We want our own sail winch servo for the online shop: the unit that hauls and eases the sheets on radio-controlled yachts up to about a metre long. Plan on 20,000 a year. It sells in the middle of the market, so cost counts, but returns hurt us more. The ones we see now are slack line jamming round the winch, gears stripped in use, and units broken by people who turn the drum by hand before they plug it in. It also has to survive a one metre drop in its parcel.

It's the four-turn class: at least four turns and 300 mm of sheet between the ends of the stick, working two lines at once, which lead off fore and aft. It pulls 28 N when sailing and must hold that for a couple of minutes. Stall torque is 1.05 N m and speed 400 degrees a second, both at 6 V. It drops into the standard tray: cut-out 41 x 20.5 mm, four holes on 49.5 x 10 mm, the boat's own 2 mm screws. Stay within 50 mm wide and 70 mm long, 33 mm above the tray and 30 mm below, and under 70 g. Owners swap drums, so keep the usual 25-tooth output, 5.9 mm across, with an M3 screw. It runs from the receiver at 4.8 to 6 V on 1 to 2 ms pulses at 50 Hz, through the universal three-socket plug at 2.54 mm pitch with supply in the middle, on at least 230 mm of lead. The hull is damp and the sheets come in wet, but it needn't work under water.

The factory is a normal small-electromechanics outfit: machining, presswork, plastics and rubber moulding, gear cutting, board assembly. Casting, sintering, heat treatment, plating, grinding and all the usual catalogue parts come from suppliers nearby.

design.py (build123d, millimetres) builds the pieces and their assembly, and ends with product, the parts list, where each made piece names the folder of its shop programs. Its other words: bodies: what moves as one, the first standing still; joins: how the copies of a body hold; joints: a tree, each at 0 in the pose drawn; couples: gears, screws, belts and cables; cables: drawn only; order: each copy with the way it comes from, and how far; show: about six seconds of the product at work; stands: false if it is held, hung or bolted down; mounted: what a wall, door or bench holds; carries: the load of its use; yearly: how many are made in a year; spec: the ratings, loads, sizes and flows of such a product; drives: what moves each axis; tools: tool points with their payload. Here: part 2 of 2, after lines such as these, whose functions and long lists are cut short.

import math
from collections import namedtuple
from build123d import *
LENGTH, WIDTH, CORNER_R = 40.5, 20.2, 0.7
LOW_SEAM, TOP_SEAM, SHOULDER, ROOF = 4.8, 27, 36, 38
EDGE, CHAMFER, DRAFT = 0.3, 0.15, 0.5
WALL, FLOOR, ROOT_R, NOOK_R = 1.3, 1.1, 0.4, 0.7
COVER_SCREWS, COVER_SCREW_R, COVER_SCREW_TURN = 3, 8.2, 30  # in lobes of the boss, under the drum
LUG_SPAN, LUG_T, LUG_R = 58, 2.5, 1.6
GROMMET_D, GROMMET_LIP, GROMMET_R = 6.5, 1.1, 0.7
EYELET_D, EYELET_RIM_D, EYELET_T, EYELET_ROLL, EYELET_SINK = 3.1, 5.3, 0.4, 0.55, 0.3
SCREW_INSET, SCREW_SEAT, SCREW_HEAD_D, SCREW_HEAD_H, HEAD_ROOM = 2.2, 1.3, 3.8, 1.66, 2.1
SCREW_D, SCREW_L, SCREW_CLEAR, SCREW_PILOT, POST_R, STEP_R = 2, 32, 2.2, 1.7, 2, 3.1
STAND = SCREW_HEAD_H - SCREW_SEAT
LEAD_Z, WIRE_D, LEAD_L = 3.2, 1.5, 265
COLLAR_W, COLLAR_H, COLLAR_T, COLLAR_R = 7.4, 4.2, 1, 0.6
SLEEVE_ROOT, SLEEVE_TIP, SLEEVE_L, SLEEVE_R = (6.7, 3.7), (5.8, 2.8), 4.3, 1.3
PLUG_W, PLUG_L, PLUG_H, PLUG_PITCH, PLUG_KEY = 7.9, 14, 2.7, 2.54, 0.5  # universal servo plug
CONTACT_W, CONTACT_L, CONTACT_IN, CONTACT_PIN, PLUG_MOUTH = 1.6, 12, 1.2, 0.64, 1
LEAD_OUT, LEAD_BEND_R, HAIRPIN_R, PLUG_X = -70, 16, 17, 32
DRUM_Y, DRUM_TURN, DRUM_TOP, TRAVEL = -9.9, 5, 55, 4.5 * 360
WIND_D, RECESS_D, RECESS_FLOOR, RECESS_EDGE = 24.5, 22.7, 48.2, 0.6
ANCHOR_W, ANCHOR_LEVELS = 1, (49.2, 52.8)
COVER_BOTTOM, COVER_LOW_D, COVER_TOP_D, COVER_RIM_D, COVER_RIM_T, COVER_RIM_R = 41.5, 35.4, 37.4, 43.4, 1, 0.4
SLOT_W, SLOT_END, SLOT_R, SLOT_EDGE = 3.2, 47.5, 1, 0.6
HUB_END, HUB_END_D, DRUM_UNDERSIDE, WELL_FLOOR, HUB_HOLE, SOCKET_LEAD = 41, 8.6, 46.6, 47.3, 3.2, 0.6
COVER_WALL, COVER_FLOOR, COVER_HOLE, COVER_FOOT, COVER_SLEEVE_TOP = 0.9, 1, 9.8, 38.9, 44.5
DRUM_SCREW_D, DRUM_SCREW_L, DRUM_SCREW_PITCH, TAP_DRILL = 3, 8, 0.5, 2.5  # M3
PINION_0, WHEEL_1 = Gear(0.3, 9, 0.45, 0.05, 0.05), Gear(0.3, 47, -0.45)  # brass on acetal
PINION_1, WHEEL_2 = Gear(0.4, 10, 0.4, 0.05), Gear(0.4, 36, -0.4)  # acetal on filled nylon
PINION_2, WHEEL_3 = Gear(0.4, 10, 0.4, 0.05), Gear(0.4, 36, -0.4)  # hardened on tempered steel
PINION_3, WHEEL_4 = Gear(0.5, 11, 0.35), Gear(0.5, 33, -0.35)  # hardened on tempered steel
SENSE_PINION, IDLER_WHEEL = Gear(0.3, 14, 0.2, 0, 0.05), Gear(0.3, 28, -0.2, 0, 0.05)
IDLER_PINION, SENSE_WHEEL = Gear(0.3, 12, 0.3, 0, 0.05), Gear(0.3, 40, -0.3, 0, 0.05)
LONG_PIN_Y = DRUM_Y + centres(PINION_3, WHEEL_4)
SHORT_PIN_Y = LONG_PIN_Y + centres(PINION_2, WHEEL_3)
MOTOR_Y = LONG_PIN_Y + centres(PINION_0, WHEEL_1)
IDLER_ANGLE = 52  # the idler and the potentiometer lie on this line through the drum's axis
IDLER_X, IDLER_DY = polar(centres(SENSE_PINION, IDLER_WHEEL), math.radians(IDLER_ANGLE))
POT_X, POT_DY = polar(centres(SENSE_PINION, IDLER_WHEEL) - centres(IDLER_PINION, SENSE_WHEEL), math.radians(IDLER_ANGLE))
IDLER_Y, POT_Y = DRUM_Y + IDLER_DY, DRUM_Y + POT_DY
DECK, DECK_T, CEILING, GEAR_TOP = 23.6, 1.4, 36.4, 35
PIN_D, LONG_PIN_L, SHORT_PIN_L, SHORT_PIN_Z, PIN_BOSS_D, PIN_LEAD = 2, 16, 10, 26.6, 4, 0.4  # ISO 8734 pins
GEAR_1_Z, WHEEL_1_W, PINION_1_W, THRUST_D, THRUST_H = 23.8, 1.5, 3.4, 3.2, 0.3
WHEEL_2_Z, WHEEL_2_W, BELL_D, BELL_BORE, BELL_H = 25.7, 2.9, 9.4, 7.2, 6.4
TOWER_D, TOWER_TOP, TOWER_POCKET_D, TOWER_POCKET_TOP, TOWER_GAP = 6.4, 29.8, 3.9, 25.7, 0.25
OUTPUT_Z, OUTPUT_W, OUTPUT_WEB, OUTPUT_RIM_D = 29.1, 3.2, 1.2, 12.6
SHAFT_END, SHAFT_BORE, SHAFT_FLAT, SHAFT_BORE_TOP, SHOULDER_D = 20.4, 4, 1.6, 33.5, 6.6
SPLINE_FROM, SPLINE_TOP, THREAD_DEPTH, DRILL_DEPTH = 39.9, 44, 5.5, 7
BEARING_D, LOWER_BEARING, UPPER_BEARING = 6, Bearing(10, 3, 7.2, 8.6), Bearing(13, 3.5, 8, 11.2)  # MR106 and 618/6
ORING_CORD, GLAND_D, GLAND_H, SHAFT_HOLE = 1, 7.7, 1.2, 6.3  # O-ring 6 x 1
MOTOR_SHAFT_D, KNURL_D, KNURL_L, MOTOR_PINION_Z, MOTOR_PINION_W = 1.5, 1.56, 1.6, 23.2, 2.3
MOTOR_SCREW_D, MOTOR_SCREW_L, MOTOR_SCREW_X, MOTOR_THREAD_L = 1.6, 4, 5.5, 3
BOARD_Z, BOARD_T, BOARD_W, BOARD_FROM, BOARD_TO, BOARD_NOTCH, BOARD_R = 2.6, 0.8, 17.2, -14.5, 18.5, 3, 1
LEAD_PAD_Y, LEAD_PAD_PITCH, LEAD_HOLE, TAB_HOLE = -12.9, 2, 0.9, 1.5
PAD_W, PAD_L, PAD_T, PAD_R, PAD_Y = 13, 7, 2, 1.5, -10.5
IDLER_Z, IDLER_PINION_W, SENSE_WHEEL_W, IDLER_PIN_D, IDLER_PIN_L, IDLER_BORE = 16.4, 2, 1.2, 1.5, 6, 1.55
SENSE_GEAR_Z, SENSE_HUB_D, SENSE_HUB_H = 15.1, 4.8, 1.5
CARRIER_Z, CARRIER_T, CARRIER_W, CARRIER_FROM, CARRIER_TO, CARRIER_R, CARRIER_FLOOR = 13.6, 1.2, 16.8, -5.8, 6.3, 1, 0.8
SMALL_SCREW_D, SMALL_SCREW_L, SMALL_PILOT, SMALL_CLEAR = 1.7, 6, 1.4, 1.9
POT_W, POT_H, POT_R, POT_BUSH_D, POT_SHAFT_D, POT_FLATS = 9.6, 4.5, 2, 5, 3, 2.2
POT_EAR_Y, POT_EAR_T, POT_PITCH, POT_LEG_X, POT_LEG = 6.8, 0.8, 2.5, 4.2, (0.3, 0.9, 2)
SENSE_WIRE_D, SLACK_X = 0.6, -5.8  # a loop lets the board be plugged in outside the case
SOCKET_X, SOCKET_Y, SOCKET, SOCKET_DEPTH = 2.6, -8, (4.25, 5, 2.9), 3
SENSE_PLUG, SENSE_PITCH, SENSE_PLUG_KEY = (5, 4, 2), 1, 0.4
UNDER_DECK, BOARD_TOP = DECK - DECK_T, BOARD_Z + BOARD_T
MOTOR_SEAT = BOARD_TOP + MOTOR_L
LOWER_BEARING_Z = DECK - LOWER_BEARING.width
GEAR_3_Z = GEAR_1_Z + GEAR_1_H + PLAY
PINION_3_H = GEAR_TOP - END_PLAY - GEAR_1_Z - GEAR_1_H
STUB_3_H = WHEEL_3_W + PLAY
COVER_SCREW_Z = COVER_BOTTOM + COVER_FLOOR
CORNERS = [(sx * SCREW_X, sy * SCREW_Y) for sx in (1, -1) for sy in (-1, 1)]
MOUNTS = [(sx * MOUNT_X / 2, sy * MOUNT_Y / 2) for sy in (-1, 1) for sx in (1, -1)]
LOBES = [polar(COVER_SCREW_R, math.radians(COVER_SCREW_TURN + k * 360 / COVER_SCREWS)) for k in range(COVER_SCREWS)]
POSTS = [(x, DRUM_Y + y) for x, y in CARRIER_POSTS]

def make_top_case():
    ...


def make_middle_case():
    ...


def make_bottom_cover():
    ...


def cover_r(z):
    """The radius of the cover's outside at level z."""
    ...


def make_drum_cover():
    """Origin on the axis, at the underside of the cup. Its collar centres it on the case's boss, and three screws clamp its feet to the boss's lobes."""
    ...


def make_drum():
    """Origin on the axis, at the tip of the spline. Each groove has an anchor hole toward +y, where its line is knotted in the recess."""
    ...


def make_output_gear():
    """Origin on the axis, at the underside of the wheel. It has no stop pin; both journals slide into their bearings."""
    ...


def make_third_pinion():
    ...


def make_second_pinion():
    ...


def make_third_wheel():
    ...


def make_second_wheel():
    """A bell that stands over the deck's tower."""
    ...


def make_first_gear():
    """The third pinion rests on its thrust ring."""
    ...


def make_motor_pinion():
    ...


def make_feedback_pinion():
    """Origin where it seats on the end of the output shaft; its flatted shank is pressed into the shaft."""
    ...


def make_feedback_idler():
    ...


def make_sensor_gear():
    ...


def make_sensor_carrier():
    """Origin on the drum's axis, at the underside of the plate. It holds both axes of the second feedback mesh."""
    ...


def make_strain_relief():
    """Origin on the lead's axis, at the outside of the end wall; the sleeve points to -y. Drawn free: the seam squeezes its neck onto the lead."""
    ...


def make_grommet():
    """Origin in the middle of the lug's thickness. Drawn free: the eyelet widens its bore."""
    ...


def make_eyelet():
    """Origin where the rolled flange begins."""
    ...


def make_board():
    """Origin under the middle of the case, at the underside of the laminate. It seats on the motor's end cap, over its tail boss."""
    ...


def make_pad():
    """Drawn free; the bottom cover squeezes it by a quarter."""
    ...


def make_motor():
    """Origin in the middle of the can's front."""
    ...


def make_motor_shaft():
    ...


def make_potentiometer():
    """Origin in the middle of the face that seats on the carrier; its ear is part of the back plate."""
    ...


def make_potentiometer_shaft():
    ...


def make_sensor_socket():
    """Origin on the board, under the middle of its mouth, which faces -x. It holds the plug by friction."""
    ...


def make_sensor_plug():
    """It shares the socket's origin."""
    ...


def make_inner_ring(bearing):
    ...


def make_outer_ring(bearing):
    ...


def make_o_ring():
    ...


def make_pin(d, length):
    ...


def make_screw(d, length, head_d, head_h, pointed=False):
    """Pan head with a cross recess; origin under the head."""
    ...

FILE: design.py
def make_plug():
    """Origin on the floor at the end where the wires enter; the sockets open toward +y, and two bevels key it."""
    along = (Align.CENTER, Align.MIN, Align.CENTER)
    with BuildPart() as plug:
        Box(PLUG_W, PLUG_L, PLUG_H, align=(Align.CENTER, Align.MIN, Align.MIN))
        chamfer(plug.edges().filter_by(Axis.Y).group_by(Axis.Z)[-1], PLUG_KEY)
        with Locations((0, 0, PLUG_H / 2)), GridLocations(PLUG_PITCH, 0, 3, 1):
            Box(CONTACT_W, CONTACT_IN + CONTACT_L, CONTACT_W, align=along, mode=Mode.SUBTRACT)
            Box(PLUG_MOUTH, PLUG_L, PLUG_MOUTH, align=along, mode=Mode.SUBTRACT)
    return plug.part


def make_contact():
    """Origin at the crimp end."""
    with BuildPart() as contact:
        Box(CONTACT_W, CONTACT_L, CONTACT_W, align=(Align.CENTER, Align.MIN, Align.CENTER))
        with Locations((0, CONTACT_L, 0)):
            Box(CONTACT_PIN, CONTACT_L, CONTACT_PIN, mode=Mode.SUBTRACT)
    return contact.part


def meshed(gear, turn, mate, toward):
    """The turn of the mate, which lies in the direction toward from the gear, that puts a gap opposite the gear's tooth."""
    return (toward + 180 + ((toward - turn) * gear.teeth - 180) / mate.teeth) % (360 / mate.teeth)


GEAR_3_TURN = meshed(WHEEL_4, DRUM_TURN, PINION_3, 90)
GEAR_2_TURN = meshed(WHEEL_3, GEAR_3_TURN, PINION_2, 90)
GEAR_1_TURN = meshed(WHEEL_2, GEAR_2_TURN, PINION_1, -90)
MOTOR_TURN = meshed(WHEEL_1, GEAR_1_TURN, PINION_0, 90)
IDLER_TURN = meshed(SENSE_PINION, DRUM_TURN, IDLER_WHEEL, IDLER_ANGLE)
SENSOR_TURN = meshed(IDLER_PINION, IDLER_TURN, SENSE_WHEEL, IDLER_ANGLE + 180)


def at(x, y, z):
    """A point of the case as it stands on its screw heads."""
    return [x, y, z + STAND]


def place(x, y, z, turn=0, flip=False):
    return Location(at(x, y, z), (180 * flip, 0, -turn if flip else turn))


LEAD_Y = LEAD_OUT - LEAD_BEND_R
PLUG_Y = LEAD_Y + 2 * HAIRPIN_R
HAIRPIN_X = (LEAD_L + LEAD_OUT + LENGTH / 2 - math.pi * (LEAD_BEND_R / 2 + HAIRPIN_R) + LEAD_BEND_R + PLUG_X) / 2


def lead_wire(k):
    """The way of wire k (-1, 0, 1 from left to right) from its pad on the board to its contact in the plug."""
    side, low, out, back = k * WIRE_D, WIRE_D / 2, [0, -1, 0], [-1, 0, 0]
    points = [(at(k * LEAD_PAD_PITCH, LEAD_PAD_Y, BOARD_TOP + low), out),
              (at(side, -LENGTH / 2 + WALL + COLLAR_T + EDGE, LEAD_Z), out),
              (at(side, -LENGTH / 2 - COLLAR_T - SLEEVE_L, LEAD_Z), out),
              ([side, LEAD_OUT / 2, LEAD_Z - EDGE], out),
              ([side, LEAD_OUT, LEAD_Z - low], out),
              ([LEAD_BEND_R, LEAD_Y + side, low], [1, 0, 0]),
              ([HAIRPIN_X, LEAD_Y + side, low], [1, 0, 0]),
              ([HAIRPIN_X + HAIRPIN_R - side, LEAD_Y + HAIRPIN_R, low], [0, 1, 0]),
              ([HAIRPIN_X, PLUG_Y - side, low], back),
              ([PLUG_X + PLUG_L, PLUG_Y - side, low], back),
              ([PLUG_X + CONTACT_IN, PLUG_Y - k * PLUG_PITCH, PLUG_H / 2], back),
              ([PLUG_X - CONTACT_IN, PLUG_Y - k * PLUG_PITCH, PLUG_H / 2], back)]
    return [["frame", point, way] for point, way in points]


def sense_wire(k):
    """The way of wire k (-1, 0, 1) from its leg on the potentiometer, round a loop of slack, into the sensor plug."""
    high, low, y = CARRIER_Z - POT_H - SENSE_WIRE_D, BOARD_TOP + SOCKET[2] / 2, SOCKET_Y + k * SENSE_PITCH
    points = [(POT_X + POT_LEG_X, POT_Y + k * POT_PITCH, high, [-1, 0, 0]), (SLACK_X, y, high, [-1, 0, 0]), (SLACK_X - (high - low) / 2, y, (high + low) / 2, [0, 0, -1]),
              (SLACK_X, y, low, [1, 0, 0]), (SOCKET_X, y, low, [1, 0, 0])]
    return [["frame", at(*point), way] for *point, way in points]


def copies(name, count):
    return [f"{name}-{k + 1}" for k in range(count)]


def hinge(name, x, y, z, **more):
    return {"name": name, "type": "hinge", "on": "frame", "moves": name, "at": at(x, y, z), "axis": [0, 0, 1], **more}


def mesh(follows, drive, follower, driver, between):
    return {"follows": follows, "drive": drive, "ratio": -driver.teeth / follower.teeth, "between": between}


def down(*names, travel=20):
    return {"put": list(names), "from": [0, 0, 1], "travel": travel}


def up(*names, travel=25):
    return {"put": list(names), "from": [0, 0, -1], "travel": travel}


SLOT_RADIUS, STALL_PULL = cover_r(ANCHOR_LEVELS[1]) - COVER_WALL, 86
LINE_BEND = math.asin(WIND_D / 2 / SLOT_RADIUS) - math.asin(SLOT_W / 2 / SLOT_RADIUS)
LINE_AT = at(WIND_D / 2 * math.cos(LINE_BEND), DRUM_Y - WIND_D / 2 * math.sin(LINE_BEND), ANCHOR_LEVELS[1])
LINE_WAY = [-math.sin(LINE_BEND), -math.cos(LINE_BEND), 0]
SLOT_AT = at(SLOT_W / 2, DRUM_Y - SLOT_RADIUS, ANCHOR_LEVELS[1])
SLOT_WAY, SLOT_SHARE = [math.cos(LINE_BEND / 2), -math.sin(LINE_BEND / 2), 0], 2 * math.sin(LINE_BEND / 2)
CASE = {"material": "PA6-GF30", "finish": "#1c1c1e plastic"}
GEAR_STEEL = {"material": "alloy steel 42CrMo4", "finish": "blackened steel"}  # sold at 30 HRC; the pinions are hardened to 50
MOTOR = "brushed DC servo can motor 17 x 18, 6 V, 2.4 ohm, 15000 rpm, 8.2 mN m at 2.5 A, knurled 1.5 shaft"
POT = "servo potentiometer 5k linear, endless rotation without end stops, 333 deg track, with mounting ear"
LOWER = "ball bearing MR106ZZ 6 x 10 x 3"
UPPER = "ball bearing 618/6, open, 6 x 13 x 3.5, static rating 440 N, greased"
PLUG = "servo lead connector, DC power and signal plug 6 V 3 A, 3 poles at 2.54, with crimp contacts"

if __name__ == "__main__":
    grommet, eyelet, contact = make_grommet(), make_eyelet(), make_contact()
    case_screw = make_screw(SCREW_D, SCREW_L, SCREW_HEAD_D, SCREW_HEAD_H, pointed=True)
    small_screw = make_screw(SMALL_SCREW_D, SMALL_SCREW_L, 3.2, 1.4, pointed=True)
    motor_screw = make_screw(MOTOR_SCREW_D, MOTOR_SCREW_L, 3.2, 1.3)
    plug = Location((PLUG_X, PLUG_Y, 0), (0, 0, 90))
    assembly = Compound(children=[
        place(0, 0, 0) * make_middle_case(),  # Middle case-1
        place(0, 0, 0) * make_top_case(),  # Top case-1
        place(0, 0, 0) * make_bottom_cover(),  # Bottom cover-1
        *[place(x, y, SCREW_SEAT, flip=True) * case_screw for x, y in CORNERS],  # Case screw
        *[place(x, y, TOP_SEAM + LUG_T / 2) * grommet for x, y in MOUNTS],  # Grommet
        *[place(x, y, TOP_SEAM + LUG_T + GROMMET_LIP - EYELET_SINK) * eyelet for x, y in MOUNTS],  # Eyelet
        place(0, DRUM_Y, COVER_BOTTOM) * make_drum_cover(),  # Drum cover-1
        *[place(x, DRUM_Y + y, COVER_SCREW_Z) * small_screw for x, y in LOBES],  # Cover screw
        place(0, DRUM_Y, SPLINE_TOP, DRUM_TURN) * make_drum(),  # Drum-1
        place(0, DRUM_Y, WELL_FLOOR, 45) * make_screw(DRUM_SCREW_D, DRUM_SCREW_L, 5.6, 2.4),  # Drum screw-1
        place(0, DRUM_Y, OUTPUT_Z, DRUM_TURN) * make_output_gear(),  # Output gear-1
        place(0, DRUM_Y, LOWER_BEARING_Z) * make_inner_ring(LOWER_BEARING),  # Bearing inner ring-1
        place(0, DRUM_Y, LOWER_BEARING_Z) * make_outer_ring(LOWER_BEARING),  # Bearing outer ring-1
        place(0, DRUM_Y, GEAR_TOP) * make_inner_ring(UPPER_BEARING),  # Upper bearing inner ring-1
        place(0, DRUM_Y, GEAR_TOP) * make_outer_ring(UPPER_BEARING),  # Upper bearing outer ring-1
        place(0, DRUM_Y, GEAR_TOP + UPPER_BEARING.width + GLAND_H - ORING_CORD / 2) * make_o_ring(),  # Shaft seal-1
        place(0, LONG_PIN_Y, MOTOR_SEAT) * make_pin(PIN_D, LONG_PIN_L),  # Long pin-1
        place(0, SHORT_PIN_Y, SHORT_PIN_Z) * make_pin(PIN_D, SHORT_PIN_L),  # Short pin-1
        place(0, LONG_PIN_Y, GEAR_3_Z + PINION_3_H, GEAR_3_TURN, flip=True) * make_third_pinion(),  # Third pinion-1
        place(0, LONG_PIN_Y, GEAR_3_Z + PINION_3_H - STUB_3_H, GEAR_3_TURN) * make_third_wheel(),  # Third wheel-1
        place(0, SHORT_PIN_Y, TOWER_TOP, GEAR_2_TURN) * make_second_pinion(),  # Second pinion-1
        place(0, SHORT_PIN_Y, WHEEL_2_Z, GEAR_2_TURN) * make_second_wheel(),  # Second wheel-1
        place(0, LONG_PIN_Y, GEAR_1_Z, GEAR_1_TURN) * make_first_gear(),  # First gear-1
        place(0, MOTOR_Y, MOTOR_PINION_Z, MOTOR_TURN) * make_motor_pinion(),  # Motor pinion-1
        place(0, MOTOR_Y, MOTOR_SEAT) * make_motor(),  # Motor-1
        place(0, MOTOR_Y, MOTOR_SEAT, MOTOR_TURN) * make_motor_shaft(),  # Motor shaft-1
        *[place(k * MOTOR_SCREW_X, MOTOR_Y, DECK) * motor_screw for k in (-1, 1)],  # Motor screw
        place(0, DRUM_Y, SHAFT_END, DRUM_TURN) * make_feedback_pinion(),  # Feedback pinion-1
        place(IDLER_X, IDLER_Y, IDLER_Z, IDLER_TURN) * make_feedback_idler(),  # Feedback idler-1
        place(IDLER_X, IDLER_Y, CARRIER_Z) * make_pin(IDLER_PIN_D, IDLER_PIN_L),  # Idler pin-1
        place(POT_X, POT_Y, SENSE_GEAR_Z, SENSOR_TURN) * make_sensor_gear(),  # Sensor gear-1
        place(0, DRUM_Y, CARRIER_Z) * make_sensor_carrier(),  # Sensor carrier-1
        place(POT_X, POT_Y, CARRIER_Z) * make_potentiometer(),  # Potentiometer-1
        place(POT_X, POT_Y, CARRIER_Z, SENSOR_TURN) * make_potentiometer_shaft(),  # Potentiometer shaft-1
        place(POT_X, POT_Y + POT_EAR_Y, CARRIER_Z - POT_H, flip=True) * small_screw,  # Sensor screw-1
        *[place(x, y, CARRIER_Z, flip=True) * small_screw for x, y in POSTS],  # Sensor screw
        place(0, 0, BOARD_Z) * make_board(),  # Board-1
        place(SOCKET_X, SOCKET_Y, BOARD_TOP) * make_sensor_socket(),  # Sensor socket-1
        place(SOCKET_X, SOCKET_Y, BOARD_TOP) * make_sensor_plug(),  # Sensor plug-1
        place(0, PAD_Y, BOARD_Z - PAD_T) * make_pad(),  # Pad-1
        place(0, -LENGTH / 2, LEAD_Z) * make_strain_relief(),  # Strain relief-1
        plug * make_plug(),  # Plug-1
        *[plug * Pos(k * PLUG_PITCH, CONTACT_IN, PLUG_H / 2) * contact for k in (-1, 0, 1)],  # Plug contact
    ])


product = {
    "name": "Sail winch servo",
    "yearly": 20000,
    "pieces": {
        "Top case": {"folder": "top_case", **CASE},
        "Middle case": {"folder": "middle_case", **CASE},
        "Bottom cover": {"folder": "bottom_cover", **CASE},
        "Drum": {"folder": "drum", "material": "acetal (POM)", "finish": "#f0e6df plastic"},
        "Drum cover": {"folder": "drum_cover", "material": "acetal (POM)", "finish": "#f4f5f6 plastic"},
        "Output gear": {"folder": "output_gear", "material": "stainless steel 420", "finish": "steel",
                        "threads": [{"male": False, "d": DRUM_SCREW_D, "pitch": DRUM_SCREW_PITCH, "from": [0, 0, SPLINE_TOP - OUTPUT_Z], "to": [0, 0, SPLINE_TOP - OUTPUT_Z - THREAD_DEPTH]}]},
        "Third pinion": {"folder": "third_pinion", **GEAR_STEEL},
        "Third wheel": {"folder": "third_wheel", **GEAR_STEEL},
        "Second pinion": {"folder": "second_pinion", **GEAR_STEEL},
        "Second wheel": {"folder": "second_wheel", "material": "PA6-GF30", "finish": "#efeadb plastic"},
        "First gear": {"folder": "first_gear", "material": "acetal (POM)", "finish": "white plastic"},
        "Motor pinion": {"folder": "motor_pinion", "material": "brass C360", "finish": "brass"},
        "Feedback pinion": {"folder": "feedback_pinion", "material": "acetal (POM)", "finish": "white plastic"},
        "Feedback idler": {"folder": "feedback_idler", "material": "acetal (POM)", "finish": "white plastic"},
        "Sensor gear": {"folder": "sensor_gear", "material": "acetal (POM)", "finish": "white plastic"},
        "Sensor carrier": {"folder": "sensor_carrier", "material": "acetal (POM)", "finish": "white plastic"},
        "Board": {"folder": "board", "material": "FR4", "finish": "green plastic"},
        "Pad": {"folder": "pad", "material": "foam", "finish": "dark grey foam"},
        "Strain relief": {"folder": "strain_relief", "material": "rubber EPDM", "finish": "black rubber"},
        "Grommet": {"folder": "grommet", "material": "rubber EPDM", "finish": "black rubber"},
        "Eyelet": {"folder": "eyelet", "material": "brass C260", "finish": "brass"},
        "Motor": {"bought": MOTOR, "material": "steel", "finish": "zinc steel", "grams": 14.5,
                  "threads": [{"male": False, "d": MOTOR_SCREW_D, "pitch": 0.35, "from": [x, 0, 0], "to": [x, 0, -MOTOR_THREAD_L]} for x in (-MOTOR_SCREW_X, MOTOR_SCREW_X)]},
        "Motor shaft": {"bought": MOTOR, "material": "steel", "finish": "steel", "grams": 0.3},
        "Potentiometer": {"bought": POT, "material": "PBT-GF30", "finish": "black plastic", "grams": 0.9},
        "Potentiometer shaft": {"bought": POT, "material": "brass", "finish": "brass", "grams": 0.3},
        "Bearing inner ring": {"bought": LOWER, "material": "bearing steel 100Cr6", "finish": "steel", "grams": 0.25},
        "Bearing outer ring": {"bought": LOWER, "material": "bearing steel 100Cr6", "finish": "steel", "grams": 0.5},
        "Upper bearing inner ring": {"bought": UPPER, "material": "bearing steel 100Cr6", "finish": "steel", "grams": 0.6},
        "Upper bearing outer ring": {"bought": UPPER, "material": "bearing steel 100Cr6", "finish": "steel", "grams": 1.25},
        # it keeps drips from the drum out of the bearing; the case's seams are stepped, not sealed, and the board is varnished
        "Shaft seal": {"bought": "ORING 6x1", "material": "rubber NBR", "finish": "black rubber"},
        "Long pin": {"bought": "hardened dowel pin 2 m6 x 16, steel, ISO 8734", "material": "hardened steel, 60 HRC", "finish": "ground steel", "grams": 0.4},
        "Short pin": {"bought": "hardened dowel pin 2 m6 x 10, steel, ISO 8734", "material": "hardened steel, 60 HRC", "finish": "ground steel", "grams": 0.25},
        "Idler pin": {"bought": "hardened dowel pin 1.5 m6 x 6, steel, ISO 8734", "material": "hardened steel, 60 HRC", "finish": "ground steel", "grams": 0.08},
        "Case screw": {"bought": "TAPPING 2x32", "finish": "blackened steel"},
        "Sensor screw": {"bought": "TAPPING 1.7x6"},
        "Cover screw": {"bought": "TAPPING 1.7x6", "material": "stainless steel 304", "finish": "stainless steel"},
        # both machine screws are bought with a locking patch on the thread
        "Motor screw": {"bought": "ISO7045 M1.6x4"},
        "Drum screw": {"bought": "ISO7045 M3x8", "finish": "blackened steel"},
        "Sensor socket": {"bought": "JST SM03B-SRSS-TB board socket, 3 poles at 1.0, side entry, 1 A", "material": "PA6", "finish": "#efeadb plastic", "grams": 0.07},
        "Sensor plug": {"bought": "JST SHR-03V-S keyed plug, 3 poles at 1.0, with crimp contacts, 1 A", "material": "PBT-GF30", "finish": "white plastic", "grams": 0.05},
        "Plug": {"bought": PLUG, "material": "PA6", "finish": "black plastic", "grams": 0.25},
        "Plug contact": {"bought": PLUG, "material": "phosphor bronze", "finish": "gold", "grams": 0.08},
    },
    "bodies": {
        "frame": ["Middle case-1"],
        "drum": ["Output gear-1", "Drum-1", "Drum screw-1", "Bearing inner ring-1", "Upper bearing inner ring-1", "Feedback pinion-1"],
        "third gear": ["Third pinion-1", "Third wheel-1"],
        "second gear": ["Second pinion-1", "Second wheel-1"],
        "first gear": ["First gear-1"],
        "rotor": ["Motor shaft-1", "Motor pinion-1"],
        "idler": ["Feedback idler-1"],
        "sensor": ["Potentiometer shaft-1", "Sensor gear-1"],
    },
    # In the drive, no press fit is the only hold: a knurl, flats or teeth carry the torque, and each pin, ring and wheel stops on a shoulder.
    "joins": [
        ["Motor pinion-1", "Motor shaft-1", "press"],
        ["Second wheel-1", "Second pinion-1", "press"],
        ["Third wheel-1", "Third pinion-1", "press"],
        ["Sensor gear-1", "Potentiometer shaft-1", "press"],
        ["Long pin-1", "Middle case-1", "press"],
        ["Short pin-1", "Middle case-1", "press"],
        ["Idler pin-1", "Sensor carrier-1", "press"],
        ["Feedback pinion-1", "Output gear-1", "press"],
        ["Bearing outer ring-1", "Middle case-1", "press"],
        ["Upper bearing outer ring-1", "Top case-1", "press"],
        ["Sensor socket-1", "Board-1", "solder"],
        ["Sensor plug-1", "Sensor socket-1", "press"],
        ["Board-1", "Motor-1", "solder"],
        ["Pad-1", "Board-1", "glue"],  # its own adhesive backing
        *[[eyelet, grommet, "press"] for eyelet, grommet in zip(copies("Eyelet", 4), copies("Grommet", 4))],
    ],
    "joints": [
        hinge("drum", 0, DRUM_Y, GEAR_TOP, range=[-TRAVEL / 2, TRAVEL / 2]),
        hinge("third gear", 0, LONG_PIN_Y, GEAR_3_Z),
        hinge("second gear", 0, SHORT_PIN_Y, TOWER_TOP),
        hinge("first gear", 0, LONG_PIN_Y, GEAR_1_Z),
        hinge("rotor", 0, MOTOR_Y, MOTOR_SEAT),
        hinge("idler", IDLER_X, IDLER_Y, IDLER_Z),
        hinge("sensor", POT_X, POT_Y, CARRIER_Z),
    ],

    "couples": [
        mesh("third gear", "drum", PINION_3, WHEEL_4, ["Third pinion-1", "Output gear-1"]),
        mesh("second gear", "third gear", PINION_2, WHEEL_3, ["Second pinion-1", "Third wheel-1"]),
        mesh("first gear", "second gear", PINION_1, WHEEL_2, ["First gear-1", "Second wheel-1"]),
        mesh("rotor", "first gear", PINION_0, WHEEL_1, ["Motor pinion-1", "First gear-1"]),
        mesh("idler", "drum", IDLER_WHEEL, SENSE_PINION, ["Feedback idler-1", "Feedback pinion-1"]),
        mesh("sensor", "idler", SENSE_WHEEL, IDLER_PINION, ["Sensor gear-1", "Feedback idler-1"]),
    ],
    # 203:1 at 72%: 7.4 mN m gives 1.08 N m at the drum, and 15,000 rpm one turn in 0.8 s
    "drives": [{"joint": "drum", "by": ["Motor-1", "Motor shaft-1"], "rated": 0.35, "peak": 1.05, "speed": 400, "brake": False}],
    # the payload is the line's working pull of 28 N, which acts sideways and asks 0.34 N m
    "tools": [{"on": "Drum-1", "at": LINE_AT, "payload_kg": 2.8}],
    # One rail: 4.8 to 6 V from the receiver, by the plug's middle contact and the red wire to J1.2, and back by the black wire from J1.1;
    #   0.13 A running free, 0.7 A at the rated torque and 2 A stalled, on 22 AWG wire and 3 A contacts.
    #   U2 makes 3.3 V of it, 10 mA, for the controller U1 and the potentiometer.
    # Command: pulses of 1 to 2 ms on the white wire to J1.3 and U1. When they cease, the bridge stops driving and brakes.
    # Motor: its two tabs are soldered into the board at M1 and driven by the bridge Q1 to Q4, 2.3 A at stall.
    # Potentiometer: three wires to the keyed socket J2; the wiper goes to U1. It has no stops, so a drum that is turned by hand or by the line breaks nothing.
    # There is no mechanical brake, stop button, fuse or fan; after 2 s of stall U1 cuts the drive back to a quarter.
    # Below 50 deg/s at the drum U1 holds the drive to 90%, so the stalled motor gives 7.4 of its 8.2 mN m.
    # If U1 wakes with the wiper outside the working 243 deg, it creeps at low drive and turns back if a line comes taut.
    "cables": [
        *[{"d": WIRE_D, "finish": f"{colour} plastic", "through": lead_wire(k)} for k, colour in ((-1, "black"), (0, "#e0302a"), (1, "white"))],
        *[{"d": SENSE_WIRE_D, "finish": f"{colour} plastic", "through": sense_wire(k)} for k, colour in ((-1, "green"), (0, "yellow"), (1, "red"))],
    ],
    # Each bearing is pressed into its case by the outer ring alone, and the shaft slides through both. Teeth and pins take lithium grease as they go in.
    "order": [
        {"put": ["Middle case-1"]},
        down("Bearing inner ring-1", "Bearing outer ring-1", travel=10),
        {"group": "motor", "steps": [{"put": ["Motor-1", "Motor shaft-1"]}, down("Motor pinion-1", travel=5)]},
        up("@motor", travel=28),
        down(*copies("Motor screw", 2), travel=12),
        down("Long pin-1", "Short pin-1"),
        down("First gear-1"),
        {"group": "output", "steps": [{"put": ["Output gear-1"]}, up("Feedback pinion-1", travel=5)]},
        down("@output", travel=22),
        {"group": "second gear", "steps": [{"put": ["Second wheel-1"]}, down("Second pinion-1", travel=5)]},
        down("@second gear"),
        {"group": "third gear", "steps": [{"put": ["Third pinion-1"]}, down("Third wheel-1", travel=5)]},
        down("@third gear"),
        {"group": "top", "steps": [{"put": ["Top case-1"]}, up("Shaft seal-1", travel=14), up("Upper bearing inner ring-1", "Upper bearing outer ring-1", travel=14)]},
        down("@top"),
        # the potentiometer comes with its wires and plug on, and is set to mid track
        {"group": "sensor", "steps": [{"put": ["Sensor carrier-1"]}, down("Idler pin-1", travel=6), up("Potentiometer-1", "Potentiometer shaft-1", travel=10),
                                      up("Sensor screw-1", travel=10), down("Sensor gear-1", travel=6), down("Feedback idler-1", travel=6)]},
        up("@sensor"),
        up("Sensor screw-2", "Sensor screw-3"),
        # the lead, with the strain relief on it, is soldered to the board first; the motor's tabs are soldered from below once the board is seated
        {"group": "board", "steps": [{"put": ["Board-1"]}, down("Sensor socket-1", travel=5), {"put": ["Sensor plug-1"], "from": [-1, 0, 0], "travel": 4}]},
        up("@board", travel=8),
        up("Pad-1", travel=6),
        up("Strain relief-1", travel=6),
        up("Bottom cover-1", travel=8),
        up(*copies("Case screw", 4), travel=36),
        down(*copies("Grommet", 4), travel=8),
        down(*copies("Eyelet", 4), travel=8),
        down("Drum cover-1"),
        down(*copies("Cover screw", COVER_SCREWS)),
        down("Drum-1"),
        down("Drum screw-1"),
        {"put": ["Plug-1", *copies("Plug contact", 3)], "from": [0, 0, 1], "travel": 10},  # it comes crimped on the lead
    ],
    "show": [{"move": {"drum": TRAVEL / 2}, "seconds": 2.1}, {"move": {"drum": -TRAVEL / 2}, "seconds": 4.1}],
    "stands": False,
    "mounted": copies("Grommet", 4),  # the boat's own screws pass through the eyelets into its tray
    "carries": [{"on": ["Drum-1"], "newtons": 28, "way": LINE_WAY}],
    "spec": {"grams": 55, "volts": 6, "mates": [["Output gear-1", "M3"]],
             "work": [{"drive": "rotor", "by": "motor", "out": "drum", "travel": TRAVEL, "newtons": 1050, "rated": 7.4}],
             "loads": [{"joint": "drum", "newton_metres": 1.05}, {"on": "Drum-1", "newtons": STALL_PULL, "way": LINE_WAY, "at": LINE_AT},
                       {"on": "Drum cover-1", "newtons": round(SLOT_SHARE * STALL_PULL), "way": SLOT_WAY, "at": SLOT_AT}]},
}
